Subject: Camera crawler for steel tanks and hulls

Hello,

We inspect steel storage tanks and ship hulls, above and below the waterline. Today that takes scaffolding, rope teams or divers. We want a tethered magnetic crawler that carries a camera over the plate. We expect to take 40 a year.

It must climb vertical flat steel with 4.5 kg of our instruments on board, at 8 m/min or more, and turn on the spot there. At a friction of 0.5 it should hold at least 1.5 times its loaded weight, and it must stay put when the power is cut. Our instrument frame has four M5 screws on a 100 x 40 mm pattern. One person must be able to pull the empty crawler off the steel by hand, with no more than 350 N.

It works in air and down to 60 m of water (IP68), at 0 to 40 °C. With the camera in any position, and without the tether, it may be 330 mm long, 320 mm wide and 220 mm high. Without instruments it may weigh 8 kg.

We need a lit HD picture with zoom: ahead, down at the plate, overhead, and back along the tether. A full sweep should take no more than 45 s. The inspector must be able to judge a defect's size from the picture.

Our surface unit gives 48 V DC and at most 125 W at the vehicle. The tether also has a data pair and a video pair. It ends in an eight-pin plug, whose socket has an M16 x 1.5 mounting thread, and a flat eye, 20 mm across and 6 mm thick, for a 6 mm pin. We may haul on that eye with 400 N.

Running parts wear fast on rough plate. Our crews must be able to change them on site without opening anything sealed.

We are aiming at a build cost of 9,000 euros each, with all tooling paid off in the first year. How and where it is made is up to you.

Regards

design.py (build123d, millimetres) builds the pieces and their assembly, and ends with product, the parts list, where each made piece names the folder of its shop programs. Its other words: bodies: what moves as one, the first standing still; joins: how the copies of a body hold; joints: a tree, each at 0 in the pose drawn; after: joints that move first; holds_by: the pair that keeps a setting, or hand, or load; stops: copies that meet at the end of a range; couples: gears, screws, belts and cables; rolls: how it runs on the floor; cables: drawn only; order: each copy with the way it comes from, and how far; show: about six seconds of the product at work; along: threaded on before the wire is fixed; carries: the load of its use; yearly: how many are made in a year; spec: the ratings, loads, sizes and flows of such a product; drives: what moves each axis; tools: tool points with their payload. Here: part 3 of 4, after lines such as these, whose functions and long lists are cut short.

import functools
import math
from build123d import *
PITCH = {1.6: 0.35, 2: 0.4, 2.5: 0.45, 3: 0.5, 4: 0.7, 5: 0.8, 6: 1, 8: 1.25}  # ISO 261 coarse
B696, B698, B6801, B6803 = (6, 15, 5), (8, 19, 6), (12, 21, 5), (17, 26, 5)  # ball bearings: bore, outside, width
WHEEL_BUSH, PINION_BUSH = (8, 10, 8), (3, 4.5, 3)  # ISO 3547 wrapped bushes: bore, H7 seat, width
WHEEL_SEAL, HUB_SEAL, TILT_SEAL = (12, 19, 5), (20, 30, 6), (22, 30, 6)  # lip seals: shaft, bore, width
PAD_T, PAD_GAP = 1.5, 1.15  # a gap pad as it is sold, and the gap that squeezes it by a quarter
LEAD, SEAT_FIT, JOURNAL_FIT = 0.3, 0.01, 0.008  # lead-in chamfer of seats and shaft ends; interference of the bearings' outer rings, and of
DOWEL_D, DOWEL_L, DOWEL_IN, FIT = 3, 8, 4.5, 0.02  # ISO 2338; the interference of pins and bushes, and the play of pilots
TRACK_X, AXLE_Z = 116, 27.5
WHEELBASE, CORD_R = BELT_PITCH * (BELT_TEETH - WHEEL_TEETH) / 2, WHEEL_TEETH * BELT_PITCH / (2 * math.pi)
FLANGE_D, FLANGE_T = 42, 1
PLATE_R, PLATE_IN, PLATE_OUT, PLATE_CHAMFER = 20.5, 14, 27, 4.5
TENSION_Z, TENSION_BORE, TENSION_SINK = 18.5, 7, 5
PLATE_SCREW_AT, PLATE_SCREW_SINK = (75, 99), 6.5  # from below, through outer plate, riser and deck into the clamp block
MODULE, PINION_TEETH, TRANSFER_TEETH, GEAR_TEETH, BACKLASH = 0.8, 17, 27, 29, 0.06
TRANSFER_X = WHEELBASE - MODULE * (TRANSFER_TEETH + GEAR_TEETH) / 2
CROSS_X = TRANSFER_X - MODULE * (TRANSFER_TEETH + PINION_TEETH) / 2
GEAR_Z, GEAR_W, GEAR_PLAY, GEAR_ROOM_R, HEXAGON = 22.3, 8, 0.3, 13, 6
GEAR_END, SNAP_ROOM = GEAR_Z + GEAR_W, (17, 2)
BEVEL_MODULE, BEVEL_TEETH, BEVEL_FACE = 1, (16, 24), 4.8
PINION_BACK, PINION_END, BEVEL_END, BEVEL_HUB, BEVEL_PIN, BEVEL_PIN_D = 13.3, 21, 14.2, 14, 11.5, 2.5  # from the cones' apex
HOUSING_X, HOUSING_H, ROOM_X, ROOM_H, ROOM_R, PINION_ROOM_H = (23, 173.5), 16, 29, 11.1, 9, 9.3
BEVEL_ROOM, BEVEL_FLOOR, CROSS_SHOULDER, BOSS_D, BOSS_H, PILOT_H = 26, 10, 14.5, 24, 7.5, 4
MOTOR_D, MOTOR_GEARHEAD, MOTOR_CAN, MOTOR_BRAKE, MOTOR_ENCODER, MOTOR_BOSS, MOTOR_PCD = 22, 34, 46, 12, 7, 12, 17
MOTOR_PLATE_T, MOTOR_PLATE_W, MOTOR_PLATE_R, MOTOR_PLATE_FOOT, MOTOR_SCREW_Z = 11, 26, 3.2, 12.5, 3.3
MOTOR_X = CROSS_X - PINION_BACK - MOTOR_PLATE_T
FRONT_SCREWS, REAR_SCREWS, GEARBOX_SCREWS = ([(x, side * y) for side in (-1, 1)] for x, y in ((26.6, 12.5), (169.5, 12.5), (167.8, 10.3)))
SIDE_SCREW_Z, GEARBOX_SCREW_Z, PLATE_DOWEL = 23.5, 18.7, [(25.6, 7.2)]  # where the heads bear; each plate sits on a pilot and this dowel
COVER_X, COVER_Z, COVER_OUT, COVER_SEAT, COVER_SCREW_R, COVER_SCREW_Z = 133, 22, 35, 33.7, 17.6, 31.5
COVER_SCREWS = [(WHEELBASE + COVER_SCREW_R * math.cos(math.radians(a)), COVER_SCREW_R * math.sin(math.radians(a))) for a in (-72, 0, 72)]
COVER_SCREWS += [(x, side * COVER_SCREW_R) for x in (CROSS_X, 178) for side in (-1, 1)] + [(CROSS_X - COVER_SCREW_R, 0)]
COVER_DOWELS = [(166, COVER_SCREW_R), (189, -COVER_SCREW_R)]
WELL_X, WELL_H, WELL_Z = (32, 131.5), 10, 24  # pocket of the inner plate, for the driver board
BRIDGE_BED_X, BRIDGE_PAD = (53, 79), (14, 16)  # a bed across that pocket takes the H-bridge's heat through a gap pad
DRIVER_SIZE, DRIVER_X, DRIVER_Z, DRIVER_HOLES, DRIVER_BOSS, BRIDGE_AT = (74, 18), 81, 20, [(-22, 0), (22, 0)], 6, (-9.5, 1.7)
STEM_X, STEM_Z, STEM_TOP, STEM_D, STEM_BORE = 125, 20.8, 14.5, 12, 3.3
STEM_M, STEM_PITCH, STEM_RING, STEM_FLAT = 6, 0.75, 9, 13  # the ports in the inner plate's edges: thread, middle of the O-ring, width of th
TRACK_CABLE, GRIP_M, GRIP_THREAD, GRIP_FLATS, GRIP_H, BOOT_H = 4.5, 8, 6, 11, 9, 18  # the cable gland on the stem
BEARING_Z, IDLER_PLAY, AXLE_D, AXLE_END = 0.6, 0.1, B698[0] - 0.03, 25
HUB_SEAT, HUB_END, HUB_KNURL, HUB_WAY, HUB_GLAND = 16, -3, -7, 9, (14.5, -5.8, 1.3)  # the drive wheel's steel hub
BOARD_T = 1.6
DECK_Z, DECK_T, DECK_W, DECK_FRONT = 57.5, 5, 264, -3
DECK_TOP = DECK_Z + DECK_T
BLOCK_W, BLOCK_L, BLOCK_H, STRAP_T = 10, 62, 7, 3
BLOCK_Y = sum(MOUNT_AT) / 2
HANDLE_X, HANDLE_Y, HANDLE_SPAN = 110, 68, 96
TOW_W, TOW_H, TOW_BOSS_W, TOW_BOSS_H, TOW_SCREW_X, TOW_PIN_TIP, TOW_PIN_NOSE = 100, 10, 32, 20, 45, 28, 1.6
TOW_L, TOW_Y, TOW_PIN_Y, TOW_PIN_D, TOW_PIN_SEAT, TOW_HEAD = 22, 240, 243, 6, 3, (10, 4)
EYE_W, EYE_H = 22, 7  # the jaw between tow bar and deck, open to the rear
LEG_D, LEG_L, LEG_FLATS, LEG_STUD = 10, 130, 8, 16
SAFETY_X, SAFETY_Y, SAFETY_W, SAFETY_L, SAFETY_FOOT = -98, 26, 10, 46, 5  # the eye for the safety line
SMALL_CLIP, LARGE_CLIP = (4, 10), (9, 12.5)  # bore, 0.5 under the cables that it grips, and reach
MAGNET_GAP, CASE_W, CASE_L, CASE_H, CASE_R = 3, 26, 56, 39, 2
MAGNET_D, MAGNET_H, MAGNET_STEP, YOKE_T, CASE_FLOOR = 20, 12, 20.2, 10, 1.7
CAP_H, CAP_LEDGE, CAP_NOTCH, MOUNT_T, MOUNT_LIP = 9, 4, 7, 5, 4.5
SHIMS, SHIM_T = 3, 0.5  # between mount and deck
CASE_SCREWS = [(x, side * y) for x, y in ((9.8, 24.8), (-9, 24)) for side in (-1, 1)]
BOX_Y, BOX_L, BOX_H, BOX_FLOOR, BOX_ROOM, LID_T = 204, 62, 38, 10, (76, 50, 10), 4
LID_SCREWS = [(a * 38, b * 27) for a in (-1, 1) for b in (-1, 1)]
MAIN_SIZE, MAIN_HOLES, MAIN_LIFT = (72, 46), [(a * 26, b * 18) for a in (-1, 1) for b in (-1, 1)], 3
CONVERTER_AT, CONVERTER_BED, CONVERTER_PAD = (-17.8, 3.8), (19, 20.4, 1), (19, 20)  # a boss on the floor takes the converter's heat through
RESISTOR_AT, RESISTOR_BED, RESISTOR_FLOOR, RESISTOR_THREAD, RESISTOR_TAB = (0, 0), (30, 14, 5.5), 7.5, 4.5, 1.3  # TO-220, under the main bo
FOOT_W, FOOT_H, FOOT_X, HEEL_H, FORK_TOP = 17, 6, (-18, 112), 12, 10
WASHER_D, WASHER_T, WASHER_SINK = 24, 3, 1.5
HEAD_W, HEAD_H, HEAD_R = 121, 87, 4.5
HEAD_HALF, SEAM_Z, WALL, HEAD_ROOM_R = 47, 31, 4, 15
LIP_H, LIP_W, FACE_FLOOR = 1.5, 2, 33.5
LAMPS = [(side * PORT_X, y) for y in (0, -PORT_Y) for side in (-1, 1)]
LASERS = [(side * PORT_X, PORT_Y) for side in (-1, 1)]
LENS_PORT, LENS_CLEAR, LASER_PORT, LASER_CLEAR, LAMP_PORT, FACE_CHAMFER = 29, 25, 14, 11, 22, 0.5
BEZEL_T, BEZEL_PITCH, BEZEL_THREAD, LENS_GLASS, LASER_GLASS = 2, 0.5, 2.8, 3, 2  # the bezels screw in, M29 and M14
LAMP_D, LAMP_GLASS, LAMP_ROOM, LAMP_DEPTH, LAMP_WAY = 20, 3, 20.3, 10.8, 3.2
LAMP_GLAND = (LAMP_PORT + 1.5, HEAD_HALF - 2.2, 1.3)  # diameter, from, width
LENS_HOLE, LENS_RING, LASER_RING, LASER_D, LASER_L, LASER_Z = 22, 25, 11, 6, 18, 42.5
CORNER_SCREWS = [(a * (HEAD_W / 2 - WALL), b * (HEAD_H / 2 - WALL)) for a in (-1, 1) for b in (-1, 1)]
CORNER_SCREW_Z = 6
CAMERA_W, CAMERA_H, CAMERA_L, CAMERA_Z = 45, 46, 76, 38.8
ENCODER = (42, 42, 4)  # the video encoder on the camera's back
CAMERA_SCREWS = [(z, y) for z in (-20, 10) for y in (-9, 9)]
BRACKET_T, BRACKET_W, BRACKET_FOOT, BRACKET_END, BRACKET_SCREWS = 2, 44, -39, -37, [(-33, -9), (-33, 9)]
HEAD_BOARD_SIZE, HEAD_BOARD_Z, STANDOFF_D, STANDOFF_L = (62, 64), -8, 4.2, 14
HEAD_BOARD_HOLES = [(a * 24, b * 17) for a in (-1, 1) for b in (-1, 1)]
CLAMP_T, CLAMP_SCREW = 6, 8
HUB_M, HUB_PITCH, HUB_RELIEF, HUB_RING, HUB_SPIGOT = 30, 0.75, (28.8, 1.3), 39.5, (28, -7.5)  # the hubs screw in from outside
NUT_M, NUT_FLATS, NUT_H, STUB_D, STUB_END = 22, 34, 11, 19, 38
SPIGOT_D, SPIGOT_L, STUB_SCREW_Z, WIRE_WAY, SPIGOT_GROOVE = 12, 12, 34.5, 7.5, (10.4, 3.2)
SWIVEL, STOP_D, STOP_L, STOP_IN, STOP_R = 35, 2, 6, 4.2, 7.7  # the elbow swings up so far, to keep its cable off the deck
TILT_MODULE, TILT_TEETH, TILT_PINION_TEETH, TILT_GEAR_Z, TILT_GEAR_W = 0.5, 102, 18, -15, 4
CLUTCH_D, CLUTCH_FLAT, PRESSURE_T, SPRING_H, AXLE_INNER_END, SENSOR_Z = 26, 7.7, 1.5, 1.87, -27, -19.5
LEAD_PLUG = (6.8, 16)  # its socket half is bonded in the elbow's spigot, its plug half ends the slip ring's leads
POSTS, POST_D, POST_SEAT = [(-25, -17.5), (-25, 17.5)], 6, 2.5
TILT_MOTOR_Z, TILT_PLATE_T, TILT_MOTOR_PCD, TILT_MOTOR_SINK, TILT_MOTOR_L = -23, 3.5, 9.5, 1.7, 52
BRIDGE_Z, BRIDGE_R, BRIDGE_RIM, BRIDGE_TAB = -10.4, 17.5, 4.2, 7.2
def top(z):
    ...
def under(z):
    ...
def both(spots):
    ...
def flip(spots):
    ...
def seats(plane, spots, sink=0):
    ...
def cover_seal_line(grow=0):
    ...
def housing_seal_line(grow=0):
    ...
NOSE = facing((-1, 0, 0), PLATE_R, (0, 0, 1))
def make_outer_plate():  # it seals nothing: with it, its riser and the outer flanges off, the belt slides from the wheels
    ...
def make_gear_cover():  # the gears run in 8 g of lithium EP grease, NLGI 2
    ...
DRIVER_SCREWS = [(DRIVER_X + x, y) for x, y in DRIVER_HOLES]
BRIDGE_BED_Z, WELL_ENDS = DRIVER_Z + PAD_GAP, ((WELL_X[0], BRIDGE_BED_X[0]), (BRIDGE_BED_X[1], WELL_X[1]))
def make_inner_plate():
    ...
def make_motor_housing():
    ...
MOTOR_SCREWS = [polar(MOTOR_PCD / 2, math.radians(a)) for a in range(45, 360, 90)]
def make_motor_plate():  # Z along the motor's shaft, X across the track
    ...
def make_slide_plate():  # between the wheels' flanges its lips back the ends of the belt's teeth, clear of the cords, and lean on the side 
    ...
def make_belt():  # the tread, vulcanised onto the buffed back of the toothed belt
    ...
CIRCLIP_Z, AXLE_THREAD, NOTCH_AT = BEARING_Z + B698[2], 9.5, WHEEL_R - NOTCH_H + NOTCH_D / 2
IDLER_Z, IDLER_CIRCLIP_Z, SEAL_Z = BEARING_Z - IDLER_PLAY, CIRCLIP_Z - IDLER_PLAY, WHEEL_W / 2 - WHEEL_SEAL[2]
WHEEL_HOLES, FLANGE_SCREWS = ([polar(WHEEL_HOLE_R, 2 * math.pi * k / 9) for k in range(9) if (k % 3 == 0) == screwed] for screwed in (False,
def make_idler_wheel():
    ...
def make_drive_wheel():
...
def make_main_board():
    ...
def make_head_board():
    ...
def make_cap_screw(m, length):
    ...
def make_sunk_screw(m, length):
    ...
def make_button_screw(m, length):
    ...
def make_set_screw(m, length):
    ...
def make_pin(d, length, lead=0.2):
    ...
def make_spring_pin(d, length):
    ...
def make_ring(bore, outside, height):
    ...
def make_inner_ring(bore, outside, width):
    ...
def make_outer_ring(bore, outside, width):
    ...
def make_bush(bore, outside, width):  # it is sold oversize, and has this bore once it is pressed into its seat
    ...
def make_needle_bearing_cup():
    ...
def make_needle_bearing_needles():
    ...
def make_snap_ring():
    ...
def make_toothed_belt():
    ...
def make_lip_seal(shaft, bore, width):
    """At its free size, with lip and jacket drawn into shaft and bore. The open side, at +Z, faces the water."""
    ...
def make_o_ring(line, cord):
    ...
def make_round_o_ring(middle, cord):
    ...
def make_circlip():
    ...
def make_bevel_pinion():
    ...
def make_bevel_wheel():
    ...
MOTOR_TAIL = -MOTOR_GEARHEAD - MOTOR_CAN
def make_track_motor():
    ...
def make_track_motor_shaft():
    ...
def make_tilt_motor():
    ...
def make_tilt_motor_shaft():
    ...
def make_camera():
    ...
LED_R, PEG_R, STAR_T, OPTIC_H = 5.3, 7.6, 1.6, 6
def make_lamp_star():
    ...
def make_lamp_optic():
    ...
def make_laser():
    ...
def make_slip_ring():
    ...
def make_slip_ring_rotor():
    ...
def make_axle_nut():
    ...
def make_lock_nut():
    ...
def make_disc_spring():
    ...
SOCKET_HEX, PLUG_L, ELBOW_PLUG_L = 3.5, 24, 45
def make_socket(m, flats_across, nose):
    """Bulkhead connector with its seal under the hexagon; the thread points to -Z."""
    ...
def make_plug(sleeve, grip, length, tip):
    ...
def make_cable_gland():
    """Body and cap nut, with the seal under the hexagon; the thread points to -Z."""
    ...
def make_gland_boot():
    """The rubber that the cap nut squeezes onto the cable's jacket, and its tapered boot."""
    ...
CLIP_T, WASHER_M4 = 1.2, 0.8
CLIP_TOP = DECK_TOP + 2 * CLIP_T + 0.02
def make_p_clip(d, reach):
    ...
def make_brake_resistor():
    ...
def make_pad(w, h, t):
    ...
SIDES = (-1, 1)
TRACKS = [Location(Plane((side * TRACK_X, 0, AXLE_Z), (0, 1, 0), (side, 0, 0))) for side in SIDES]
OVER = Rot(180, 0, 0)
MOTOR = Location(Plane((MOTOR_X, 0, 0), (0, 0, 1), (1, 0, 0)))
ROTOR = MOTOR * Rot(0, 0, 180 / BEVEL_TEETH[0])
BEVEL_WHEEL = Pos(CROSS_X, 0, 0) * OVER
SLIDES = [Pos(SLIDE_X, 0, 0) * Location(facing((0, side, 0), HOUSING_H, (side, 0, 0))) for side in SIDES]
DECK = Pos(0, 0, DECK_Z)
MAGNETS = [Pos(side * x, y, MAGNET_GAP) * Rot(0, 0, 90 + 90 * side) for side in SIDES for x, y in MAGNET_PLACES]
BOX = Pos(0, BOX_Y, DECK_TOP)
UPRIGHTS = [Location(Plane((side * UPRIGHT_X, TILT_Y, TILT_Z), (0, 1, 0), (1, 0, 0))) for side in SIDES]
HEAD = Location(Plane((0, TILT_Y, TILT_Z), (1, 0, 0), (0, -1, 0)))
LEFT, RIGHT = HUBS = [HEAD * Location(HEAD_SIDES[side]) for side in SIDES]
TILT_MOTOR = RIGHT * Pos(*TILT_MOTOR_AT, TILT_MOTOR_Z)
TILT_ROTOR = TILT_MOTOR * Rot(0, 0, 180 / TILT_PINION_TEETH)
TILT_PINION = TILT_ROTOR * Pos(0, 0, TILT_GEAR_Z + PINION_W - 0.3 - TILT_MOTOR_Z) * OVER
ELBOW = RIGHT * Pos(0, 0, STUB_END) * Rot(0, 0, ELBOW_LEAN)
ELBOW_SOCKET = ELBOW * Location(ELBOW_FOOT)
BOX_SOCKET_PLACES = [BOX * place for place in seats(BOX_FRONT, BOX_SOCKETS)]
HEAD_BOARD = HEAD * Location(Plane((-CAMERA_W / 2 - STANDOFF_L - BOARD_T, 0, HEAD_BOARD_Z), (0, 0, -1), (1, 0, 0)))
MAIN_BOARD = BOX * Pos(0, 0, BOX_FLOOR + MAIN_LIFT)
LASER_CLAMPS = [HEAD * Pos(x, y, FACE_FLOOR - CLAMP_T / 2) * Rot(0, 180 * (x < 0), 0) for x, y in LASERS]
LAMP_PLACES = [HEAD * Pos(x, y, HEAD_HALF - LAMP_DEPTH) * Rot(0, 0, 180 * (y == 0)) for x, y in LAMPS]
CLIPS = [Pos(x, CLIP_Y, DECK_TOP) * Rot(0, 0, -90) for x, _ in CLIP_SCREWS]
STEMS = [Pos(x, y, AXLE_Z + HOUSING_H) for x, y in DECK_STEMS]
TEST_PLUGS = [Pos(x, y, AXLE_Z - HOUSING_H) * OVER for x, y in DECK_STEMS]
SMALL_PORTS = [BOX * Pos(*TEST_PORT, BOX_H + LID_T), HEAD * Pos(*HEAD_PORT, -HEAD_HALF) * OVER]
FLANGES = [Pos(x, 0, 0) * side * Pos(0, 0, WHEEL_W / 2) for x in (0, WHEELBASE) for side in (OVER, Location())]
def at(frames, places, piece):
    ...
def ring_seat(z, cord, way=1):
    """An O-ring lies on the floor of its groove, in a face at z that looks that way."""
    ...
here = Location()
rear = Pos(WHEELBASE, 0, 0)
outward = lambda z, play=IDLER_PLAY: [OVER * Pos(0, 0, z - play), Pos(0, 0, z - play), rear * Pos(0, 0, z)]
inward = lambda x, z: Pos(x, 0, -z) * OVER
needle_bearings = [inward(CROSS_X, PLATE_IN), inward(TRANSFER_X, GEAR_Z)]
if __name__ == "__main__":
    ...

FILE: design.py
    bevel_bearing = MOTOR * Pos(0, 0, MOTOR_PLATE_T - B6801[2])
    blocks = lambda xs, z: [Pos(x, BLOCK_Y, z) for x, _ in both([(x, 0) for x in xs])]
    dowel = make_pin(DOWEL_D, DOWEL_L, LEAD)
    m3x10, m3x16, m4x12 = make_cap_screw(3, 10), make_cap_screw(3, 16), make_sunk_screw(4, 12)
    assembly = Compound(children=[
        DECK * make_deck(),  # Deck-1
        *at(TRACKS, here, make_motor_housing()),  # Motor housing
        *at(TRACKS, here, make_inner_plate()),  # Inner plate
        *at(TRACKS, here, make_outer_plate()),  # Outer plate
        *at(TRACKS, here, make_gear_cover()),  # Gear cover
        *at(TRACKS, here, make_toothed_belt()),  # Toothed belt
        *at(TRACKS, here, make_belt()),  # Belt
        *at(TRACKS, SLIDES, make_slide_plate()),  # Slide plate
        *at(TRACKS, here, make_idler_wheel()),  # Idler wheel
        *at(TRACKS, here, make_idler_axle()),  # Idler axle
        *at(TRACKS, rear, make_drive_wheel()),  # Drive wheel
        *at(TRACKS, FLANGES, make_wheel_flange()),  # Wheel flange
        *at(TRACKS, [flange * s for flange in FLANGES for s in seats(top(FLANGE_T), FLANGE_SCREWS, 0.05)], make_sunk_screw(2, 6)),  # Flange screw
        *at(TRACKS, rear, make_wheel_hub()),  # Wheel hub
        *at(TRACKS, rear * Pos(0, 0, HUB_GLAND[1] + HUB_GLAND[2] / 2), make_round_o_ring(HUB_GLAND[0] + 1, 1)),  # Wheel O-ring
        *at(TRACKS, rear * Pos(0, 0, -GEAR_END), make_bush(*WHEEL_BUSH)),  # Wheel bush
        *at(TRACKS, rear, make_drive_axle()),  # Drive axle
        *at(TRACKS, outward(BEARING_Z), make_inner_ring(*B698)),  # Wheel bearing inner
        *at(TRACKS, outward(BEARING_Z), make_outer_ring(*B698)),  # Wheel bearing outer
        *at(TRACKS, outward(CIRCLIP_Z + 0.05), make_circlip()),  # Circlip
        *at(TRACKS, outward(CIRCLIP_Z), make_wheel_sleeve()),  # Wheel sleeve
        *at(TRACKS, outward(SEAL_Z, 0), make_lip_seal(*WHEEL_SEAL)),  # Wheel seal
        *at(TRACKS, rear * Pos(0, 0, -PLATE_IN - HUB_SEAL[2]), make_lip_seal(*HUB_SEAL)),  # Hub seal
        *at(TRACKS, seats(NOSE, [(-TENSION_Z, 0), (TENSION_Z, 0)], TENSION_SINK), make_cap_screw(3, 20)),  # Tension screw
        *at(TRACKS, seats(top(PLATE_OUT), [(WHEELBASE, 0)]), m4x12),  # Axle screw
        *at(TRACKS, seats(under(-PLATE_IN), flip(PLATE_DOWEL), DOWEL_IN) + seats(top(PLATE_IN), PLATE_DOWEL, DOWEL_IN), dowel),  # Plate dowel
        *at(TRACKS, seats(under(-SIDE_SCREW_Z), FRONT_SCREWS) + seats(top(SIDE_SCREW_Z), FRONT_SCREWS + REAR_SCREWS), m3x16),  # Side screw
        *at(TRACKS, seats(under(-GEARBOX_SCREW_Z), GEARBOX_SCREWS), make_cap_screw(3, 12)),  # Gearbox screw
        *at(TRACKS, seats(under(-COVER_Z), flip(COVER_DOWELS), DOWEL_IN), dowel),  # Cover dowel
        *at(TRACKS, seats(under(-COVER_SCREW_Z), COVER_SCREWS), make_cap_screw(2.5, 14)),  # Cover screw
        *at(TRACKS, MOTOR, make_motor_plate()),  # Motor plate
        *at(TRACKS, bevel_bearing, make_inner_ring(*B6801)),  # Bevel bearing inner
        *at(TRACKS, bevel_bearing, make_outer_ring(*B6801)),  # Bevel bearing outer
        *at(TRACKS, MOTOR, make_track_motor()),  # Track motor
        *at(TRACKS, ROTOR, make_track_motor_shaft()),  # Track motor shaft
        *at(TRACKS, MOTOR * Pos(0, 0, MOTOR_TAIL - MOTOR_BRAKE), make_ring(0, 20, MOTOR_BRAKE)),  # Track brake
        *at(TRACKS, MOTOR * Pos(0, 0, MOTOR_TAIL - MOTOR_BRAKE - MOTOR_ENCODER), make_ring(0, 16, MOTOR_ENCODER)),  # Track encoder
        *at(TRACKS, [MOTOR * s for s in seats(top(MOTOR_SCREW_Z), MOTOR_SCREWS)], make_cap_screw(2.5, 8)),  # Motor screw
        *at(TRACKS, ROTOR * Pos(0, 0, CROSS_X - MOTOR_X), make_bevel_pinion()),  # Bevel pinion
        *at(TRACKS, BEVEL_WHEEL, make_bevel_wheel()),  # Bevel wheel
        *at(TRACKS, Pos(CROSS_X - BEVEL_HUB / 2, 0, BEVEL_PIN) * Rot(0, 90, 0), make_spring_pin(BEVEL_PIN_D, BEVEL_HUB)),  # Bevel pin
        *at(TRACKS, Pos(CROSS_X, 0, 0), make_cross_shaft()),  # Cross shaft
        *at(TRACKS, Pos(CROSS_X, 0, CROSS_SHOULDER), make_inner_ring(*B696)),  # Cross bearing inner
        *at(TRACKS, Pos(CROSS_X, 0, CROSS_SHOULDER), make_outer_ring(*B696)),  # Cross bearing outer
        *at(TRACKS, needle_bearings, make_needle_bearing_cup()),  # Needle bearing cup
        *at(TRACKS, needle_bearings, make_needle_bearing_needles()),  # Needle bearing needles
        *at(TRACKS, inward(CROSS_X, GEAR_Z), make_spur_pinion()),  # Spur pinion
        *at(TRACKS, inward(TRANSFER_X, GEAR_Z), make_transfer_gear()),  # Transfer gear
        *at(TRACKS, inward(TRANSFER_X, 0), make_gear_stub()),  # Gear stub
        *at(TRACKS, inward(WHEELBASE, GEAR_Z), make_wheel_gear()),  # Wheel gear
        *at(TRACKS, rear * Pos(0, 0, SNAP_Z), make_snap_ring()),  # Snap ring
        *at(TRACKS, ring_seat(-PLATE_IN, 1), make_o_ring(housing_seal_line, 1)),  # Housing O-ring
        *at(TRACKS, ring_seat(-COVER_Z, 1, -1), make_o_ring(cover_seal_line, 1)),  # Cover O-ring
        *at(TRACKS, Pos(DRIVER_X + BRIDGE_AT[0], 0, -BRIDGE_BED_Z), make_pad(*BRIDGE_PAD, PAD_T)),  # Thermal pad
        *at(TRACKS, Pos(DRIVER_X, 0, -DRIVER_Z), make_driver_board()),  # Driver board
        *at(TRACKS, seats(top(BOARD_T - DRIVER_Z), DRIVER_SCREWS), make_button_screw(2.5, 5)),  # Driver screw
        *at(STEMS, here, make_cable_stem()),  # Cable stem
        *at(STEMS + TEST_PLUGS, ring_seat(0, 1), make_round_o_ring(STEM_RING, 1)),  # Stem O-ring
        *at(STEMS, Pos(0, 0, -STEM_THREAD - 0.5), make_ring(STEM_BORE - 0.5, STEM_BORE - 0.1, 14)),  # Stem bush
        *at(STEMS, Pos(0, 0, STEM_TOP), make_cable_gland()),  # Cable gland
        *at(STEMS, Pos(0, 0, STEM_TOP), make_gland_boot()),  # Gland boot
        *at(TEST_PLUGS, here, make_test_plug()),  # Test plug
        *at(here, blocks(MOUNT_X[:1], AXLE_Z + PLATE_R), make_riser()),  # Riser
        *at(here, blocks(MOUNT_X[1:], AXLE_Z + PLATE_R), make_outer_riser()),  # Outer riser
        *at(here, blocks(MOUNT_X, DECK_TOP), make_clamp_block()),  # Clamp block
        *at(here, blocks(MOUNT_X, DECK_TOP + BLOCK_H), make_clamp_strap()),  # Clamp strap
        *at(here, seats(top(DECK_TOP + BLOCK_H + STRAP_T), DECK_MOUNT_SCREWS), make_cap_screw(4, 30)),  # Mount screw
        *at(here, seats(top(DECK_TOP + BLOCK_H + STRAP_T), DECK_RISER_SCREWS), make_cap_screw(4, 14)),  # Riser screw
        *at(here, seats(under(AXLE_Z - PLATE_R), flip(DECK_PLATE_SCREWS), PLATE_SCREW_SINK), make_cap_screw(4, 55)),  # Plate screw
        *at(MAGNETS, here, make_magnet_housing()),  # Magnet housing
        *at(MAGNETS, [Pos(0, side * MAGNET_STEP / 2, CASE_FLOOR) for side in SIDES], make_pin(MAGNET_D, MAGNET_H)),  # Magnet
        *at(MAGNETS, Pos(0, 0, CASE_FLOOR + MAGNET_H), make_yoke()),  # Yoke
        *at(MAGNETS, Pos(0, 0, CASE_FLOOR + MAGNET_H + YOKE_T), make_magnet_potting()),  # Magnet potting
        *at(MAGNETS, Pos(0, 0, CASE_H), make_magnet_cap()),  # Magnet cap
        *at(MAGNETS, seats(top(CASE_H + CAP_LEDGE), CASE_SCREWS), m3x10),  # Cap screw
        *at(MAGNETS, Pos(0, 0, CASE_H + CAP_H), make_magnet_mount()),  # Magnet mount
        *at(MAGNETS, [Pos(0, 0, CASE_H + CAP_H + MOUNT_T + k * SHIM_T) for k in range(SHIMS)], make_magnet_shim()),  # Magnet shim
        *at(here, seats(top(DECK_TOP), DECK_MAGNET_SCREWS, 0.1), make_sunk_screw(3, 20)),  # Magnet screw
        *at(here, [Pos(side * HANDLE_X, HANDLE_Y + HANDLE_SPAN / 2, DECK_TOP + 1) * Rot(0, 0, 90 - 90 * side) for side in SIDES], make_handle()),  # Handle
        *at(here, seats(top(DECK_TOP), DECK_HANDLE_SCREWS), make_ring(5.3, 10, 1)),  # Handle washer
        *at(here, seats(under(DECK_Z), flip(DECK_HANDLE_SCREWS), 0.1), m4x12),  # Handle screw
        Pos(0, TOW_Y, DECK_Z) * make_tow_bar(),  # Tow bar-1
        *at(here, seats(top(DECK_TOP), DECK_TOW_SCREWS, 0.1), m4x12),  # Tow screw
        Pos(0, TOW_PIN_Y, DECK_TOP) * make_tow_pin(),  # Tow pin-1
        Pos(SAFETY_X, SAFETY_Y, DECK_TOP) * make_safety_eye(),  # Safety eye-1
        *at(here, seats(top(DECK_TOP + SAFETY_FOOT), DECK_EYE_SCREWS), make_cap_screw(4, 10)),  # Eye screw
        *at(here, seats(top(DECK_TOP + LEG_STUD - DECK_T), PAYLOAD_HOLES), make_set_screw(5, LEG_STUD)),  # Leg stud
        *at(here, seats(top(DECK_TOP), PAYLOAD_HOLES), make_payload_leg()),  # Payload leg
        BOX * make_junction_box(),  # Junction box-1
        BOX * Pos(0, 0, BOX_H) * make_box_lid(),  # Box lid-1
        BOX * ring_seat(BOX_H, 1.5) * make_o_ring(lid_seal_line, 1.5),  # Lid O-ring-1
        *at(BOX, seats(top(BOX_H + LID_T), LID_SCREWS), m3x10),  # Lid screw
        *at(SMALL_PORTS, here, make_ring(4, 7, 1)),  # Plug washer
        *at(SMALL_PORTS, Pos(0, 0, 1), make_button_screw(4, 5)),  # Small test plug
        *at(here, seats(under(DECK_Z), flip(DECK_BOX_SCREWS), 0.1), make_sunk_screw(4, 10)),  # Box screw
        BOX * Pos(*RESISTOR_AT, RESISTOR_FLOOR) * make_brake_resistor(),  # Brake resistor-1
        BOX * Pos(*RESISTOR_AT, RESISTOR_FLOOR + RESISTOR_TAB) * make_cap_screw(3, 5),  # Resistor screw-1
        BOX * Pos(*CONVERTER_AT, CONVERTER_BED_Z) * make_pad(*CONVERTER_PAD, PAD_T),  # Converter pad-1
        MAIN_BOARD * make_main_board(),  # Main board-1
        *at(BOX, seats(top(BOX_FLOOR), MAIN_HOLES), make_ring(2.7, 5, MAIN_LIFT)),  # Board spacer
        *at(MAIN_BOARD, seats(top(BOARD_T), MAIN_HOLES), make_cap_screw(2.5, 8)),  # Main board screw
        *at(BOX_SOCKET_PLACES + [ELBOW_SOCKET], here, make_socket(10, 14, 8)),  # Socket
        *at(BOX_SOCKET_PLACES, Pos(0, 0, SOCKET_HEX), make_plug(6, 11, PLUG_L, 6)),  # Cable plug
        *at(BOX, seats(BOX_REAR, BOX_TETHER), make_socket(16, 20, 7.5)),  # Tether socket
        CLIPS[0] * make_p_clip(*SMALL_CLIP),  # Small clip-1
        CLIPS[1] * make_p_clip(*LARGE_CLIP),  # Large clip-1
        *at(here, seats(top(CLIP_TOP), CLIP_SCREWS), make_ring(4.3, 9, WASHER_M4)),  # Clip washer
        *at(here, seats(top(CLIP_TOP + WASHER_M4), CLIP_SCREWS), make_button_screw(4, 8)),  # Clip screw
        UPRIGHTS[0] * make_left_upright(),  # Left upright-1
        UPRIGHTS[1] * make_right_upright(),  # Right upright-1
        *at(here, seats(top(DECK_TOP + FOOT_H), DECK_FOOT_SCREWS, FOOT_SINK), make_sunk_screw(3, 10)),  # Foot screw
        HEAD * make_camera_shell(),  # Camera shell-1
        HEAD * make_camera_face(),  # Camera face-1
        HEAD * ring_seat(SEAM_Z, 1.5, -1) * make_o_ring(head_seal_line, 1.5),  # Face O-ring-1
        *at(HEAD, seats(under(CORNER_SCREW_Z), CORNER_SCREWS), make_cap_screw(3, 30)),  # Shell screw
        HEAD * Pos(0, 0, LENS_Z) * make_ring(0, LENS_PORT - BEZEL_PITCH - 0.4, LENS_GLASS),  # Lens window-1
        HEAD * ring_seat(LENS_Z, 1) * make_round_o_ring(LENS_RING, 1),  # Lens O-ring-1
        HEAD * Pos(0, 0, HEAD_HALF - BEZEL_T) * make_lens_bezel(),  # Lens bezel-1
        *at(HEAD, seats(top(LASER_GLASS_Z), LASERS), make_ring(0, LASER_PORT - BEZEL_PITCH - 0.3, LASER_GLASS)),  # Laser window
        *at(HEAD, [Pos(x, y) * ring_seat(LASER_GLASS_Z, 1) for x, y in LASERS], make_round_o_ring(LASER_RING, 1)),  # Laser O-ring
        *at(HEAD, seats(top(HEAD_HALF - BEZEL_T), LASERS), make_laser_bezel()),  # Laser bezel
        *at(HEAD, seats(top(LASER_Z), LASERS), make_laser()),  # Laser
        *at(LASER_CLAMPS, here, make_laser_clamp()),  # Laser clamp
        *at(LASER_CLAMPS, seats(CLAMP_FOOT, [(0, 0)]), make_set_screw(2.5, 4)),  # Laser set screw
        *at(HEAD, seats(under(FACE_FLOOR - CLAMP_T), flip(CLAMP_SCREWS)), make_cap_screw(2.5, 10)),  # Laser clamp screw
        *at(HEAD, seats(top(FACE_FLOOR), LAMPS), make_ring(2.5, LAMP_WAY - 0.1, 2.5)),  # Lead bush
        *at(LAMP_PLACES, here, make_lamp_star()),  # Lamp
        *at(LAMP_PLACES[:2], Pos(0, 0, STAR_T), make_lamp_optic()),  # Spot optic
        *at(LAMP_PLACES[2:], Pos(0, 0, STAR_T), make_lamp_optic()),  # Flood optic
        *at(HEAD, seats(top(LAMP_GLAND[1] + LAMP_GLAND[2] / 2), LAMPS), make_round_o_ring(LAMP_GLAND[0] - 1, 1)),  # Lamp O-ring
        *at(HEAD, seats(top(HEAD_HALF - LAMP_GLASS), LAMPS), make_pin(LAMP_PORT - 0.1, LAMP_GLASS)),  # Lamp window
        HEAD * make_camera_bracket(),  # Camera bracket-1
        *at(HEAD, seats(under(FACE_FLOOR - BRACKET_T), flip(BRACKET_SCREWS)), make_cap_screw(3, 8)),  # Bracket screw
        HEAD * Pos(0, 0, CAMERA_Z) * make_camera(),  # Camera-1
        HEAD * Pos(0, 0, CAMERA_Z - CAMERA_L) * OVER * make_pad(*ENCODER),  # Video encoder-1
        *at(HEAD, seats(WEB, CAMERA_SCREWS), make_cap_screw(2, 5)),  # Camera screw
        *at(HEAD, seats(WEB, STANDOFFS, BRACKET_T), make_ring(2.5, STANDOFF_D, STANDOFF_L)),  # Standoff
        HEAD_BOARD * make_head_board(),  # Head board-1
        *at(HEAD_BOARD, seats(under(0), HEAD_BOARD_HOLES), make_button_screw(2.5, 5)),  # Head board screw
        HEAD * Pos(0, HEAD_H / 2 - WALL, -25) * Rot(90, 0, 0) * make_pad(30, 20, 5),  # Desiccant-1
        LEFT * Rot(0, 0, 180) * make_left_hub(),  # Left hub-1
        RIGHT * make_right_hub(),  # Right hub-1
        *at(HUBS, ring_seat(0, 1.5, -1), make_round_o_ring(HUB_RING, 1.5)),  # Hub O-ring
        *at(HUBS, here, make_inner_ring(*B6803)),  # Tilt bearing inner
        *at(HUBS, here, make_outer_ring(*B6803)),  # Tilt bearing outer
        *at(HUBS, Pos(0, 0, SEAL_SEAT_Z), make_lip_seal(*TILT_SEAL)),  # Tilt seal
        LEFT * make_left_axle(),  # Left axle-1
        LEFT * make_seal_sleeve(),  # Seal sleeve-1
        LEFT * Pos(0, 0, SENSOR_Z) * make_pin(6, 2.5),  # Sensor magnet-1
        LEFT * Pos(0, 0, NUT_Z - WASHER_SINK) * make_clamp_washer(),  # Clamp washer-1
        LEFT * Pos(0, 0, NUT_Z - WASHER_SINK + WASHER_T) * m4x12,  # Clamp screw-1
        RIGHT * make_right_axle(),  # Right axle-1
        RIGHT * Pos(0, 0, NUT_Z) * Rot(0, 0, 15) * make_axle_nut(),  # Axle nut-1
        RIGHT * make_clutch_sleeve(),  # Clutch sleeve-1
        *at(RIGHT, [Pos(0, 0, z) for z in (TILT_GEAR_Z + TILT_GEAR_W, TILT_GEAR_Z - 1)], make_ring(B6803[0] + 0.2, CLUTCH_D, 1)),  # Friction washer
        RIGHT * Pos(0, 0, TILT_GEAR_Z) * make_tilt_gear(),  # Tilt gear-1
        *at(RIGHT, [Pos(0, 0, z) for z in (BACKING_Z, PRESSURE_Z)], make_pressure_washer()),  # Pressure washer
        *at(RIGHT, [Pos(0, 0, PRESSURE_Z) * OVER, Pos(0, 0, PRESSURE_Z - 2 * SPRING_H)], make_disc_spring()),  # Disc spring
        RIGHT * Pos(0, 0, LOCK_NUT_Z) * make_lock_nut(),  # Clutch nut-1
        RIGHT * Pos(0, 0, AXLE_INNER_END) * make_slip_ring(),  # Slip ring-1
        RIGHT * Pos(0, 0, AXLE_INNER_END) * make_slip_ring_rotor(),  # Slip ring rotor-1
        RIGHT * make_pinion_bridge(),  # Pinion bridge-1
        RIGHT * Pos(*TILT_MOTOR_AT, BRIDGE_Z) * make_bush(*PINION_BUSH),  # Pinion bush-1
        RIGHT * make_motor_bracket(),  # Motor bracket-1
        *at(RIGHT, seats(top(0), POSTS), make_ring(3, 6.4, 1)),  # Sealing washer
        *at(RIGHT, seats(top(1), POSTS), make_button_screw(3, 16)),  # Post screw
        TILT_MOTOR * make_tilt_motor(),  # Tilt motor-1
        TILT_ROTOR * make_tilt_motor_shaft(),  # Tilt motor shaft-1
        *at(RIGHT, seats(top(TILT_MOTOR_Z + TILT_PLATE_T), TILT_MOTOR_SCREWS, TILT_MOTOR_SINK), make_cap_screw(1.6, 5)),  # Tilt motor screw

        TILT_PINION * make_tilt_pinion(),  # Tilt pinion-1
        TILT_PINION * Location(PINION_SIDE) * Pos(0, 0, 0.7) * make_set_screw(2, 3),  # Pinion set screw-1
        ELBOW * make_elbow(),  # Elbow-1
        ELBOW_SOCKET * Pos(0, 0, -10.5) * make_ring(7, 8.9, 4.3),  # Elbow bush-1
        ELBOW * Pos(0, 0, -SPIGOT_L) * make_ring(LEAD_PLUG[0] + 0.1, WIRE_WAY - 0.1, SPIGOT_L + 3),  # Spigot bush-1
        RIGHT * Pos(0, 0, SPIGOT_GLAND[1] + SPIGOT_GLAND[2] / 2) * make_round_o_ring(SPIGOT_GLAND[0] - 1, 1),  # Elbow O-ring-1
        RIGHT * Location(STUB_SIDE) * Pos(0, 0, 4 - (STUB_D - SPIGOT_GROOVE[0]) / 2) * make_set_screw(3, 4),  # Elbow set screw-1
        ELBOW * Pos(0, STOP_R, STOP_IN - STOP_L) * make_pin(STOP_D, STOP_L),  # Stop pin-1
        ELBOW * Pos(0, 0, LEAD_PLUG_Z) * make_pin(*LEAD_PLUG),  # Lead plug-1
        ELBOW_SOCKET * Pos(0, 0, SOCKET_HEX) * make_plug(19, 16, ELBOW_PLUG_L, 7),  # Camera plug-1
    ])


# ================================================================ product
ALU, BLACK = "aluminium 6061-T6", "#1c1b20 anodised aluminium"
TRACK_GREY, BRIGHT = "#303136 anodised aluminium", "stainless steel"
GEAR_STEEL, MARINE = "case-hardening steel 16MnCr5", "stainless steel 316"


def made(name, material=ALU, finish=BLACK, **more):
    return {name: {"folder": name.lower().replace(" ", "_"), "material": material, "finish": finish, **more}}


def stock(what, *names):
    return {name: {"bought": what, "material": MARINE, "finish": BRIGHT} for name in names}


def bought(name, what, material, finish, grams, **more):
    return {name: {"bought": what, "material": material, "finish": finish, "grams": grams, **more}}


def o_ring(name, size):
    return {name: {"bought": f"ORING {size}", "material": "rubber NBR", "finish": "black rubber"}}


def laid_ring(name, size, grams):
    return bought(name, f"nitrile O-ring {size}, laid in its groove", "rubber NBR", "black rubber", grams)


def lip_seal(name, size, grams):
    return bought(name, "rotary pressure seal {} x {} x {}, short sprung lip, nitrile, 10 bar".format(*size), "rubber NBR", "black rubber", grams)


def gap_pad(name, size, grams):
    return bought(name, "self-adhesive silicone gap pad {} x {} x {}, insulating, soft, 5 W/m K".format(*size, PAD_T), "silicone", "grey rubber", grams)


def thread(male, d, pitch, start, end):
    return {"male": male, "d": d, "pitch": pitch, "from": list(start), "to": list(end)}


def axial(male, d, pitch, z0, z1, spots=((0, 0),)):
    return [thread(male, d, pitch, (x, y, z0), (x, y, z1)) for x, y in spots]


TRACK_MOTOR = "planetary gear motor 22 mm, 24 V 38 W, high-torque head 62:1, 177 rpm, 1.6 N m, 3.8 N m for short times, with flatted shaft, spring-applied brake and encoder"
CABLE_GLAND = "stainless cable gland M8 x 1.25 for 3.5 to 5 mm, with O-ring, strain relief and rubber boot, sealed to 10 bar"
PORT_THREADS = axial(True, STEM_M, STEM_PITCH, -STEM_THREAD, -STEM_NECK[1])
TILT_GEARMOTOR = "planetary gear motor 13 mm, 12 V 2.5 W, 700:1, 8.5 rpm, 0.35 N m, with long shaft"
CAMERA = "block camera 1080p, 10x zoom 3.8 to 38 mm, with HD-TVI encoder board, 12 V 4.5 W"
NEEDLE_BEARING = "drawn cup needle bearing HK0808, 8 x 12 x 8"
HUB_THREADS = axial(True, HUB_M, HUB_PITCH, 0.2 - WALL, -HUB_RELIEF[1])
SLIP_RING = "capsule slip ring 12.5 mm, 12 ways, 2 A, rated for HD video"
PIECES = {
    **made("Deck"), **made("Riser"), **made("Outer riser"), **made("Clamp block"), **made("Clamp strap"), **made("Handle", MARINE, BRIGHT),
    **made("Tow bar", threads=axial(False, TOW_PIN_D, 1, -EYE_H - TOW_PIN_SEAT, -TOW_BOSS_H, [(0, TOW_PIN_Y - TOW_Y)])),
    **made("Tow pin", MARINE, BRIGHT, threads=axial(True, TOW_PIN_D, 1, *TOW_THREAD)),
    **made("Safety eye"), **made("Payload leg"),
    **made("Motor housing"), **made("Motor plate", finish="aluminium"), **made("Outer plate", finish=TRACK_GREY), **made("Gear cover", finish=TRACK_GREY),
    **made("Inner plate", finish=TRACK_GREY, threads=[thread(False, STEM_M, STEM_PITCH, (STEM_X, s * HOUSING_H, -STEM_Z), (STEM_X, s * WELL_H, -STEM_Z)) for s in SIDES]),
    **made("Belt", "rubber NBR", "#38383b rubber"), **made("Slide plate", "acetal (POM)", "black plastic"),
    **made("Idler wheel"), **made("Drive wheel"), **made("Wheel hub", MARINE, BRIGHT), **made("Idler axle", MARINE, BRIGHT), **made("Drive axle", MARINE, BRIGHT),
    **made("Cross shaft", GEAR_STEEL, "steel"), **made("Gear stub", GEAR_STEEL, "steel"),
    **made("Spur pinion", GEAR_STEEL, "steel"), **made("Transfer gear", GEAR_STEEL, "steel"), **made("Wheel gear", GEAR_STEEL, "steel"),
    **made("Cable stem", MARINE, BRIGHT, threads=PORT_THREADS),
    **made("Magnet housing", finish="#d4d5d8 anodised aluminium"), **made("Magnet cap"), **made("Magnet mount"), **made("Yoke", "mild steel S235", "zinc steel"),
    **made("Junction box"), **made("Box lid"), **made("Left upright"), **made("Right upright"), **made("Clamp washer"),
    **made("Camera shell", threads=[thread(False, HUB_M, HUB_PITCH, (s * HEAD_W / 2, 0, 0), (s * (HEAD_W / 2 - WALL), 0, 0)) for s in SIDES]),
    **made("Camera face", threads=[t for m, spots in ((LENS_PORT, [(0, 0)]), (LASER_PORT, LASERS)) for t in axial(False, m, BEZEL_PITCH, HEAD_HALF, HEAD_HALF - BEZEL_THREAD, spots)]),
    **made("Lens bezel", MARINE, BRIGHT, threads=axial(True, LENS_PORT, BEZEL_PITCH, 0, BEZEL_T)),
    **made("Laser bezel", MARINE, BRIGHT, threads=axial(True, LASER_PORT, BEZEL_PITCH, 0, BEZEL_T)),
    **made("Left hub", threads=HUB_THREADS), **made("Right hub", threads=HUB_THREADS), **made("Seal sleeve", MARINE, BRIGHT), **made("Pinion bridge", finish="aluminium"),
    **made("Laser clamp", finish="aluminium"), **made("Camera bracket", "aluminium 5052-H32", "aluminium"), **made("Left axle"),
    **made("Right axle", MARINE, BRIGHT), **made("Clutch sleeve", "stainless steel 303", BRIGHT), **made("Pressure washer", "stainless steel 304", BRIGHT),
    **made("Tilt gear", "phosphor bronze", "bronze"), **made("Tilt pinion", "stainless steel 303", BRIGHT), **made("Motor bracket", finish="aluminium"), **made("Elbow"),
    **made("Driver board", "FR4", "green plastic"), **made("Main board", "FR4", "green plastic"), **made("Head board", "FR4", "green plastic"),
    **made("Wheel flange"), **made("Wheel sleeve", MARINE, "chrome"), **made("Test plug", MARINE, BRIGHT, threads=PORT_THREADS), **made("Magnet shim", "aluminium 5052-H32"),
    **stock("ISO4762 M1.6x5", "Tilt motor screw"), **stock("ISO4762 M2x5", "Camera screw"), **stock("ISO4762 M2.5x14", "Cover screw"), **stock("ISO4762 M3x5", "Resistor screw"),
    **stock("ISO4762 M2.5x8", "Motor screw", "Main board screw"), **stock("ISO4762 M2.5x10", "Laser clamp screw"), **stock("ISO4762 M3x8", "Bracket screw"),
    **stock("ISO4762 M3x10", "Cap screw", "Lid screw"), **stock("ISO4762 M3x12", "Gearbox screw"), **stock("ISO4762 M3x16", "Side screw"), **stock("ISO4762 M3x20", "Tension screw"),
    **stock("ISO4762 M3x30", "Shell screw"), **stock("ISO4762 M4x10", "Eye screw"), **stock("ISO4762 M4x14", "Riser screw"), **stock("ISO4762 M4x30", "Mount screw"), **stock("ISO4762 M4x55", "Plate screw"),
    **stock("ISO10642 M2x6", "Flange screw"), **stock("ISO10642 M3x10", "Foot screw"),
    **stock("ISO10642 M4x10", "Box screw"), **stock("ISO10642 M4x12", "Handle screw", "Tow screw", "Clamp screw", "Axle screw"),
    **stock("ISO10642 M3x20", "Magnet screw"), **stock("ISO7380 M2.5x5", "Driver screw", "Head board screw"), **stock("ISO7380 M3x16", "Post screw"),
    **stock("ISO7380 M4x8", "Clip screw"), **stock("ISO4026 M2x3", "Pinion set screw"), **stock("ISO4026 M2.5x4", "Laser set screw"), **stock("ISO4026 M3x4", "Elbow set screw"), **stock("ISO4026 M5x16", "Leg stud"),
    **stock("ISO7380 M4x5", "Small test plug"), **stock("ISO7089 M5", "Handle washer"), **stock("ISO7089 M4", "Clip washer"),
    **stock("STANDOFF M2.5x14", "Standoff"), **stock("ISO2338 3x8", "Plate dowel", "Cover dowel"), **stock("ISO2338 2x6", "Stop pin"),
    **bought("Bevel pin", "slotted spring pin ISO 8752 2.5 x 14, heavy duty, 4.38 kN", "spring steel", "blackened spring steel", 0.35),
    **bought("Snap ring", "round wire snap ring DIN 7993 A14, on a shaft 14, wire 1", "spring steel", "blackened spring steel", 0.25, flexible=True),
    **bought("Wheel bush", "wrapped composite bush 8 x 10 x 8", "steel", "steel", 1.7), **bought("Pinion bush", "wrapped composite bush 3 x 4.5 x 3", "steel", "steel", 0.2),
    **bought("Needle bearing cup", NEEDLE_BEARING, "bearing steel 100Cr6", "steel", 1.5), **bought("Needle bearing needles", NEEDLE_BEARING, "bearing steel 100Cr6", "steel", 1.2),
    **{f"{name} bearing {ring}": {"bought": f"BEARING {size}"} for name, size in (("Wheel", 698), ("Cross", 696), ("Bevel", 6801), ("Tilt", 6803)) for ring in ("inner", "outer")},
    **o_ring("Wheel O-ring", "14.5x1"), **o_ring("Stem O-ring", "8x1"), **o_ring("Lens O-ring", "24x1"), **o_ring("Laser O-ring", "10x1"), **o_ring("Lamp O-ring", "21.5x1"),
    **o_ring("Hub O-ring", "38x1.5"), **o_ring("Elbow O-ring", "11.5x1"),
    **laid_ring("Housing O-ring", "104 x 1", 0.3), **laid_ring("Cover O-ring", "53 x 1", 0.2), **laid_ring("Lid O-ring", "77 x 1.5", 0.5), **laid_ring("Face O-ring", "116 x 1.5", 0.8),
    **lip_seal("Wheel seal", WHEEL_SEAL, 1.2), **lip_seal("Hub seal", HUB_SEAL, 4), **lip_seal("Tilt seal", TILT_SEAL, 3.5),
    **bought("Toothed belt", "timing belt HTD 520-5M-25, endless, neoprene with glass cords and nylon-faced teeth, 450 N", "rubber CR", "#38383b rubber", 46),
    **gap_pad("Thermal pad", BRIDGE_PAD, 1), **gap_pad("Converter pad", CONVERTER_PAD, 1.8),
    **bought("Brake resistor", "thick-film resistor TO-220, 33 ohm, 35 W", "copper", "black plastic", 2),
    **bought("Lead plug", "miniature in-line connector 6.8 x 16, 8 pins, keyed, 2 A, plug and socket", "PBT-GF30", "black plastic", 1.2),
    **bought("Cable gland", CABLE_GLAND, MARINE, BRIGHT, 5.5, threads=axial(True, GRIP_M, PITCH[GRIP_M], 0, -GRIP_THREAD)), **bought("Gland boot", CABLE_GLAND, "rubber NBR", "black rubber", 0.5),
    **bought("Magnet potting", "epoxy potting compound", "resin", "black plastic", 3),  # it also fills the gaps round magnets and yoke
    **bought("Lead bush", "nylon sleeve for a 3.2 hole, cut 2.5 long", "PA6", "white plastic", 0.01),
    **bought("Stem bush", "thin nylon sleeve for a 3.3 hole, cut 14 long", "PA6", "white plastic", 0.02),
    **bought("Elbow bush", "nylon sleeve for a 9 hole, cut 4.3 long", "PA6", "white plastic", 0.1), **bought("Spigot bush", "nylon sleeve for a 7.5 hole, cut 15 long", "PA6", "white plastic", 0.2),
    **bought("Sealing washer", "bonded sealing washer M3, nitrile on stainless", MARINE, BRIGHT, 0.2), **bought("Plug washer", "bonded sealing washer M4, nitrile on stainless", MARINE, BRIGHT, 0.2),
    **bought("Circlip", "bore circlip DIN 472 19 x 1, groove 20 x 1.1", "spring steel", "blackened spring steel", 0.8, flexible=True),
    **bought("Track motor", TRACK_MOTOR, "steel", "steel", 160, threads=axial(False, 2.5, 0.45, 0, -6, MOTOR_SCREWS)),
    **bought("Track motor shaft", TRACK_MOTOR, "hardened shaft steel", "steel", 5), **bought("Track brake", TRACK_MOTOR, "steel", "blackened steel", 20),
    **bought("Track encoder", TRACK_MOTOR, "PBT-GF30", "black plastic", 5),
    **bought("Bevel pinion", "bevel gear, module 1, 16 teeth for 24, hub 12, bore 6 with flat, case-hardened", GEAR_STEEL, "blackened steel", 9.5),
    **bought("Bevel wheel", "bevel gear, module 1, 24 teeth for 16, bore 8, cross hole 2.5, case-hardened", GEAR_STEEL, "blackened steel", 13),
    # Grade N45, opposite poles down in each housing. Under their pull the housings sink to 2.7 over thick bare steel, the poles to 4.4: 83 N a pair, 500 N in all.
    # Worn lugs bring 550 N at a clearance of 2.4; then one shim comes out of each unit, which leaves 470 N. At a friction of 0.5 that holds twice the 115 N of vehicle and payload.
    "Magnet": {"bought": "MAGNET 20x12", "finish": "nickel"},
    "Sensor magnet": {"bought": "MAGNET 6x2.5", "finish": "nickel"},  # magnetised across its diameter
    **bought("Board spacer", "aluminium round spacer M2.5 x 3, plain, outside 5", ALU, "aluminium", 0.1),
    **bought("Socket", "bulkhead connector M10 x 1, 8 pins, keyed, 4 A, sealed to 20 bar", MARINE, BRIGHT, 10, threads=axial(True, 10, 1, 0, -6) + axial(True, 12, 1, SOCKET_HEX, SOCKET_HEX + 8)),
    **bought("Tether socket", "bulkhead connector M16 x 1.5, 8 pins, keyed, 6 A, sealed to 20 bar", MARINE, BRIGHT, 25, threads=axial(True, 16, 1.5, 0, -6)),
    **bought("Cable plug", "overmoulded cable plug, 8 pins, keyed, short locking sleeve", "TPU", "black rubber", 7, threads=axial(False, 12, 1, 0, 8)),
    **bought("Camera plug", "overmoulded cable plug, 8 pins, keyed, long locking sleeve and boot", "TPU", "black rubber", 12, threads=axial(False, 12, 1, 0, 8)),
    **bought("Small clip", "nylon P-clip 4 mm, 10 wide, M4, natural", "PA6", "#d8dce4 plastic", 0.6, flexible=True),
    **bought("Large clip", "nylon P-clip 9 mm, 10 wide, M4, natural", "PA6", "#e2e2de plastic", 0.9, flexible=True),
    **bought("Lens window", "glass window 28.1 x 3, coated", "glass", "clear", 4.6), **bought("Laser window", "glass window 13.2 x 2", "glass", "clear", 0.7),
    **bought("Lamp window", "glass window 21.9 x 3, edges chamfered", "glass", "clear", 2.8),
    **bought("Laser", "line laser module 6 x 18, 635 nm, 5 V 0.15 W", "brass C360", "nickel", 2.5),
    **bought("Lamp", "triple white LED on a 20 mm aluminium-core board, 9 V 3 W", "aluminium 5052-H32", "white paint", 1.5),
    **bought("Spot optic", "triple LED optic 20 mm, 20 degree spot", "PC", "#f3e9a0 plastic", 1), **bought("Flood optic", "triple LED optic 20 mm, frosted flood", "PC", "#f4f2d6 plastic", 1),
    **bought("Camera", CAMERA, "PC", "#4a3c3c plastic", 190,
             threads=[thread(False, 2, 0.4, (-CAMERA_W / 2, y, z - CAMERA_Z), (4.5 - CAMERA_W / 2, y, z - CAMERA_Z)) for z, y in CAMERA_SCREWS]),
    **bought("Video encoder", CAMERA, "FR4", "green plastic", 10),
    **bought("Desiccant", "self-adhesive silica gel pack 30 x 20 x 5", "PET", "white plastic", 2.5),
    **bought("Axle nut", "thin hexagon nut ISO 8675 M22 x 1.5, A4", MARINE, BRIGHT, 54, threads=axial(False, NUT_M, 1.5, 0, NUT_H)),
    **bought("Clutch nut", "slotted lock nut KM3, M17 x 1", "steel C45", "steel", 13, threads=axial(False, 17, 1, 0, 5)),
    # Two in series, each 2.05 high when free: 310 N as fitted. The clutch slips at 2 x 310 x 0.25 x 10.9 mm = 1.7 N m, which is 0.33 at the gearhead.
    **bought("Disc spring", "disc spring DIN 2093 C, 35.5 x 18.3 x 0.9, 831 N", "spring steel", "blackened spring steel", 5.1),
    **bought("Friction washer", "clutch friction washer 26 x 17.2 x 1", "phenolic laminate", "brown plastic", 0.5),
    **bought("Slip ring", SLIP_RING, "PC", "black plastic", 7), **bought("Slip ring rotor", SLIP_RING, "PC", "black plastic", 1),
    **bought("Tilt motor", TILT_GEARMOTOR, "steel", "steel", 36, threads=axial(False, 1.6, 0.35, 0, -4, both([(TILT_MOTOR_PCD / 2, 0)]))),
    **bought("Tilt motor shaft", TILT_GEARMOTOR, "hardened shaft steel", "steel", 1),
}
RIGHTWARD, LEFTWARD, BEHIND, AHEAD, ABOVE, BELOW = [1, 0, 0], [-1, 0, 0], [0, 1, 0], [0, -1, 0], [0, 0, 1], [0, 0, -1]


def one(name, *numbers):
    return [f"{name}-{n}" for n in numbers or (1,)]


def every(name, count):
    return one(name, *range(1, count + 1))


def ones(*names):
    return [f"{name}-1" for name in names]


def put(copies, way=None, travel=30):
    return {"put": copies, "from": way, "travel": travel} if way else {"put": copies}


def led(copies, *moves):
    return {"put": copies, "path": [list(move) for move in moves]}


def group(name, *steps):
    return {"group": name, "steps": list(steps)}


def heading(frame, way=(0, 0, 1)):
    return list((frame * Pos(way)).position - frame.position)


def joined(how, *pairs):
    return [[a, b, how] for first, seconds in pairs for a in first for b in seconds]


def hinge(name, on, point, axis):
    return {"name": name, "type": "hinge", "on": on, "moves": name, "at": list(point), "axis": axis}


def track(t):
    """Bodies, joins, joints, gearing and order of the left (0) or right (1) track."""
    hand, side = ("left", "right")[t], SIDES[t]
    out, inward = [side, 0, 0], [-side, 0, 0]
    own = lambda name, count=1, *picks: one(name, *[t * count + k for k in picks or range(1, count + 1)])
    owns = lambda *names: [copy for name in names for copy in own(name)]
    bearing = lambda kind, count, k: own(f"{kind} bearing inner", count, k) + own(f"{kind} bearing outer", count, k)
    point = lambda x: (side * TRACK_X, x, AXLE_Z)
    wheel, idler, transfer, cross, rotor = (f"{hand} {name}" for name in ("track", "idler", "transfer gear", "cross shaft", "motor"))
    upper, lower = (1, 2) if side < 0 else (2, 1)
    needles = lambda k: own("Needle bearing cup", 2, k) + own("Needle bearing needles", 2, k)
    flange = lambda k: own("Wheel flange", 4, k) + own("Flange screw", 12, 3 * k - 2, 3 * k - 1, 3 * k)
    flanged = lambda k, way: [put(flange(k)[:1], way, 25), put(flange(k)[1:], way, 10)]
    bodies = {
        wheel: owns("Drive wheel", "Wheel hub", "Wheel O-ring", "Wheel bush", "Wheel gear", "Snap ring") + [own(name, 3)[2] for name in ("Wheel bearing outer", "Circlip", "Wheel seal")]
        + flange(3) + flange(4),
        idler: own("Idler wheel") + own("Wheel bearing outer", 3, 1, 2) + own("Circlip", 3, 1, 2) + own("Wheel seal", 3, 1, 2) + flange(1) + flange(2),
        transfer: own("Transfer gear") + needles(2),
        cross: owns("Cross shaft", "Spur pinion", "Bevel wheel", "Bevel pin", "Cross bearing inner"),
        rotor: owns("Track motor shaft", "Bevel pinion", "Bevel bearing inner")}
    joins = joined(
        "press", (own("Idler axle"), own("Wheel bearing inner", 3, 1, 2)), (own("Drive axle"), own("Wheel bearing inner", 3, 3)),
        (own("Idler wheel"), own("Wheel bearing outer", 3, 1, 2) + own("Wheel seal", 3, 1, 2)),
        (own("Drive wheel"), own("Wheel bearing outer", 3, 3) + own("Wheel seal", 3, 3) + own("Wheel hub")), (own("Wheel hub"), own("Wheel bush")),
        (own("Inner plate"), owns("Hub seal", "Gear stub") + own("Needle bearing cup", 2, 1) + own("Cover dowel", 2)),
        (own("Motor housing"), own("Cross bearing outer") + own("Plate dowel", 2)), (own("Cross shaft"), owns("Cross bearing inner", "Bevel pin")), (own("Bevel wheel"), own("Bevel pin")),
        (own("Motor plate"), own("Bevel bearing outer")), (own("Bevel pinion"), own("Bevel bearing inner")), (own("Transfer gear"), own("Needle bearing cup", 2, 2)))
    joins += joined("snap", (own("Idler wheel"), own("Circlip", 3, 1, 2)), (own("Drive wheel"), own("Circlip", 3, 3)), (own("Wheel hub"), own("Snap ring")))
    joins += joined("overmould", (own("Belt"), own("Toothed belt"))) + joined("glue", (own("Inner plate"), own("Thermal pad")), (own("Cable stem"), own("Stem bush")))
    joins += joined("glue", (own("Idler axle"), own("Wheel sleeve", 3, 1, 2)), (own("Drive axle"), own("Wheel sleeve", 3, 3)))  # retaining compound, which also seals the bore
    joins += joined("glue", (own("Track motor"), own("Motor screw", 4)), (own("Drive axle"), own("Axle screw")), (own("Idler wheel"), flange(1)[1:] + flange(2)[1:]),
                    (own("Drive wheel"), flange(3)[1:] + flange(4)[1:]),
                    (own("Idler axle"), own("Tension screw", 2)))  # thread locker, which undoes with a key
    joints = [hinge(name, "frame", point(x), RIGHTWARD) for name, x in ((wheel, WHEELBASE), (idler, 0), (transfer, TRANSFER_X), (cross, CROSS_X))]
    joints.append(hinge(rotor, "frame", point(MOTOR_X), BEHIND))
    couples = [
        {"follows": idler, "drive": wheel, "between": owns("Idler wheel", "Drive wheel"), "belt": own("Toothed belt")[0]},
        {"follows": transfer, "drive": wheel, "ratio": -GEAR_TEETH / TRANSFER_TEETH, "between": owns("Transfer gear", "Wheel gear")},
        {"follows": cross, "drive": transfer, "ratio": -TRANSFER_TEETH / PINION_TEETH, "between": owns("Spur pinion", "Transfer gear")},
        {"follows": rotor, "drive": cross, "ratio": side * BEVEL_TEETH[1] / BEVEL_TEETH[0], "between": owns("Bevel pinion", "Bevel wheel")}]
    # 33 mN m x 62 x 0.78 x 24/16 x 29/17 x 0.91 = 3.7 N m at 1.7 A, and 7.4 at the driver's 3.4 A (3.2 at the gearhead); 177 rpm x 16/24 x 17/29 = 69 rpm = 9 m/min.
    # With full payload and the greatest pull, 550 N, a track takes 2.4 N m up a wall. A quarter turn there on the spot lasts 5 s: with climb, slide plates, seals,
    # the skid and the belt's edge on the lips (three quarters of the side force, at a friction of 0.4) it takes 5.4 N m at a ground friction of 0.8, and 7.3 at 1.3.
    drive = {"joint": wheel, "by": owns("Track motor", "Track motor shaft"), "rated": 3.7, "peak": 7.4, "speed": 415, "brake": True}
    order = [
        group(idler, put(own("Idler axle")), put(bearing("Wheel", 3, 1), inward), put(bearing("Wheel", 3, 2), out), put(own("Idler wheel"), out, 45),
              put(own("Circlip", 3, 1), inward), put(own("Circlip", 3, 2), out), put(own("Wheel sleeve", 3, 1), inward), put(own("Wheel sleeve", 3, 2), out),
              put(own("Wheel seal", 3, 1), inward), put(own("Wheel seal", 3, 2), out), *flanged(1, inward)),
        group(f"{hand} wheel hub", put(own("Wheel hub")), put(own("Wheel bush"), inward, 12), put(own("Wheel O-ring"), out, 6)),
        group(f"{hand} drive axle", put(own("Drive axle")), put(bearing("Wheel", 3, 3), out, 25)),
        group(f"{hand} drive wheel", put(own("Drive wheel")), *flanged(3, inward), put([f"@{hand} wheel hub"], inward, 15), put([f"@{hand} drive axle"], out, 50),
              put(own("Circlip", 3, 3), out, 20), put(own("Wheel sleeve", 3, 3), out, 20), put(own("Wheel seal", 3, 3), out, 20)),
        group(f"{hand} bevel pinion", put(own("Bevel pinion")), put(bearing("Bevel", 1, 1), AHEAD, 10)),
        group(rotor, put(owns("Track motor", "Track motor shaft", "Track brake", "Track encoder")), put(own("Motor plate"), BEHIND, 20), put(own("Motor screw", 4), BEHIND, 20),
              put([f"@{hand} bevel pinion"], BEHIND, 15)),
        group(cross, put(own("Cross shaft")), put(own("Bevel wheel"), out, 20), put(own("Bevel pin"), BEHIND, 20), put(bearing("Cross", 1, 1), out, 10)),
        group(transfer, put(own("Transfer gear")), put(needles(2), inward, 10)),
        group(f"{hand} inner plate", put(own("Inner plate")), put(needles(1), inward, 10), put(own("Gear stub"), inward, 10), put(own("Cover dowel", 2), inward, 8),
              put(own("Hub seal"), out, 10), put(own("Stem O-ring"), ABOVE, 8), put(own("Cable stem"), ABOVE, 12), put(own("Stem bush"), ABOVE, 25),
              put(owns("Cable gland", "Gland boot"), ABOVE, 10), put(own("Thermal pad"), out, 15), put(own("Driver board"), out, 15), put(own("Driver screw", 2), out, 15), put(own("Housing O-ring"), out, 8)),
        group(f"{hand} belt", put(own("Toothed belt")), put(own("Belt"), out), put(own("Slide plate", 2, upper), BELOW, 10), put(own("Slide plate", 2, lower), ABOVE, 10)),
        group(wheel, put(own("Motor housing")), put(own("Plate dowel", 2, 1), inward, 8), put(own("Plate dowel", 2, 2), out, 8), put([f"@{cross}"], inward, 40), put([f"@{rotor}"], inward),
              put([f"@{hand} inner plate"], inward, 25), put(own("Side screw", 6, 1, 2) + own("Gearbox screw", 2), inward, 25),
              put([f"@{hand} drive wheel"], out, 50), put(own("Wheel gear"), inward, 15), put(own("Snap ring"), inward, 8), put(own("Spur pinion"), inward, 12), put([f"@{transfer}"], inward, 15),
              put(own("Cover O-ring"), inward, 15), put(own("Gear cover"), inward, 15), put(own("Cover screw", len(COVER_SCREWS)), inward, 20),
              put(one("Stem O-ring", t + 3), BELOW, 8), put(own("Test plug"), BELOW, 12), put([f"@{idler}"], out, 55), put([f"@{hand} belt"], out, 45), *flanged(2, out), *flanged(4, out),
              put(own("Outer plate"), out, 15), put(own("Side screw", 6, 3, 4, 5, 6) + own("Axle screw"), out, 25), put(own("Tension screw", 2), AHEAD))]
    return {"bodies": bodies, "joins": joins, "joints": joints, "couples": couples, "drives": [drive], "order": order}


def magnet_unit(k):
    return group(f"magnet {k}", put(one("Magnet housing", k)), put(one("Magnet", 2 * k - 1), ABOVE, 45), put(one("Magnet", 2 * k), ABOVE, 45), put(one("Yoke", k), ABOVE),
                 {"put": one("Magnet potting", k), "in_place": "poured"}, put(one("Magnet cap", k), ABOVE, 10), put(one("Cap screw", *range(4 * k - 3, 4 * k + 1)), ABOVE, 20))


LEFT_TRACK, RIGHT_TRACK = track(0), track(1)
MAGNET_UNITS = range(1, len(MAGNETS) + 1)
OPTICS = every("Spot optic", 2) + every("Flood optic", 2)
CRADLE = ones("Left axle", "Seal sleeve", "Sensor magnet", "Clamp washer", "Clamp screw", "Right axle", "Axle nut", "Clutch sleeve", "Clutch nut", "Slip ring",
              "Elbow O-ring", "Elbow set screw") + [copy for name in ("Tilt bearing inner", "Friction washer", "Pressure washer", "Disc spring") for copy in every(name, 2)]
CAMERA_HEAD = ones("Camera shell", "Camera face", "Face O-ring", "Lens window", "Lens O-ring", "Lens bezel", "Camera bracket", "Camera", "Video encoder", "Head board", "Desiccant",
                   "Left hub", "Right hub", "Slip ring rotor", "Pinion bridge", "Pinion bush", "Motor bracket", "Tilt motor") + one("Plug washer", 2) + one("Small test plug", 2) + OPTICS
CAMERA_HEAD += [copy for name in ("Laser window", "Laser O-ring", "Laser bezel", "Laser", "Laser clamp", "Laser set screw", "Laser clamp screw", "Bracket screw", "Hub O-ring",
                                  "Tilt bearing outer", "Tilt seal", "Sealing washer", "Post screw", "Tilt motor screw") for copy in every(name, 2)]
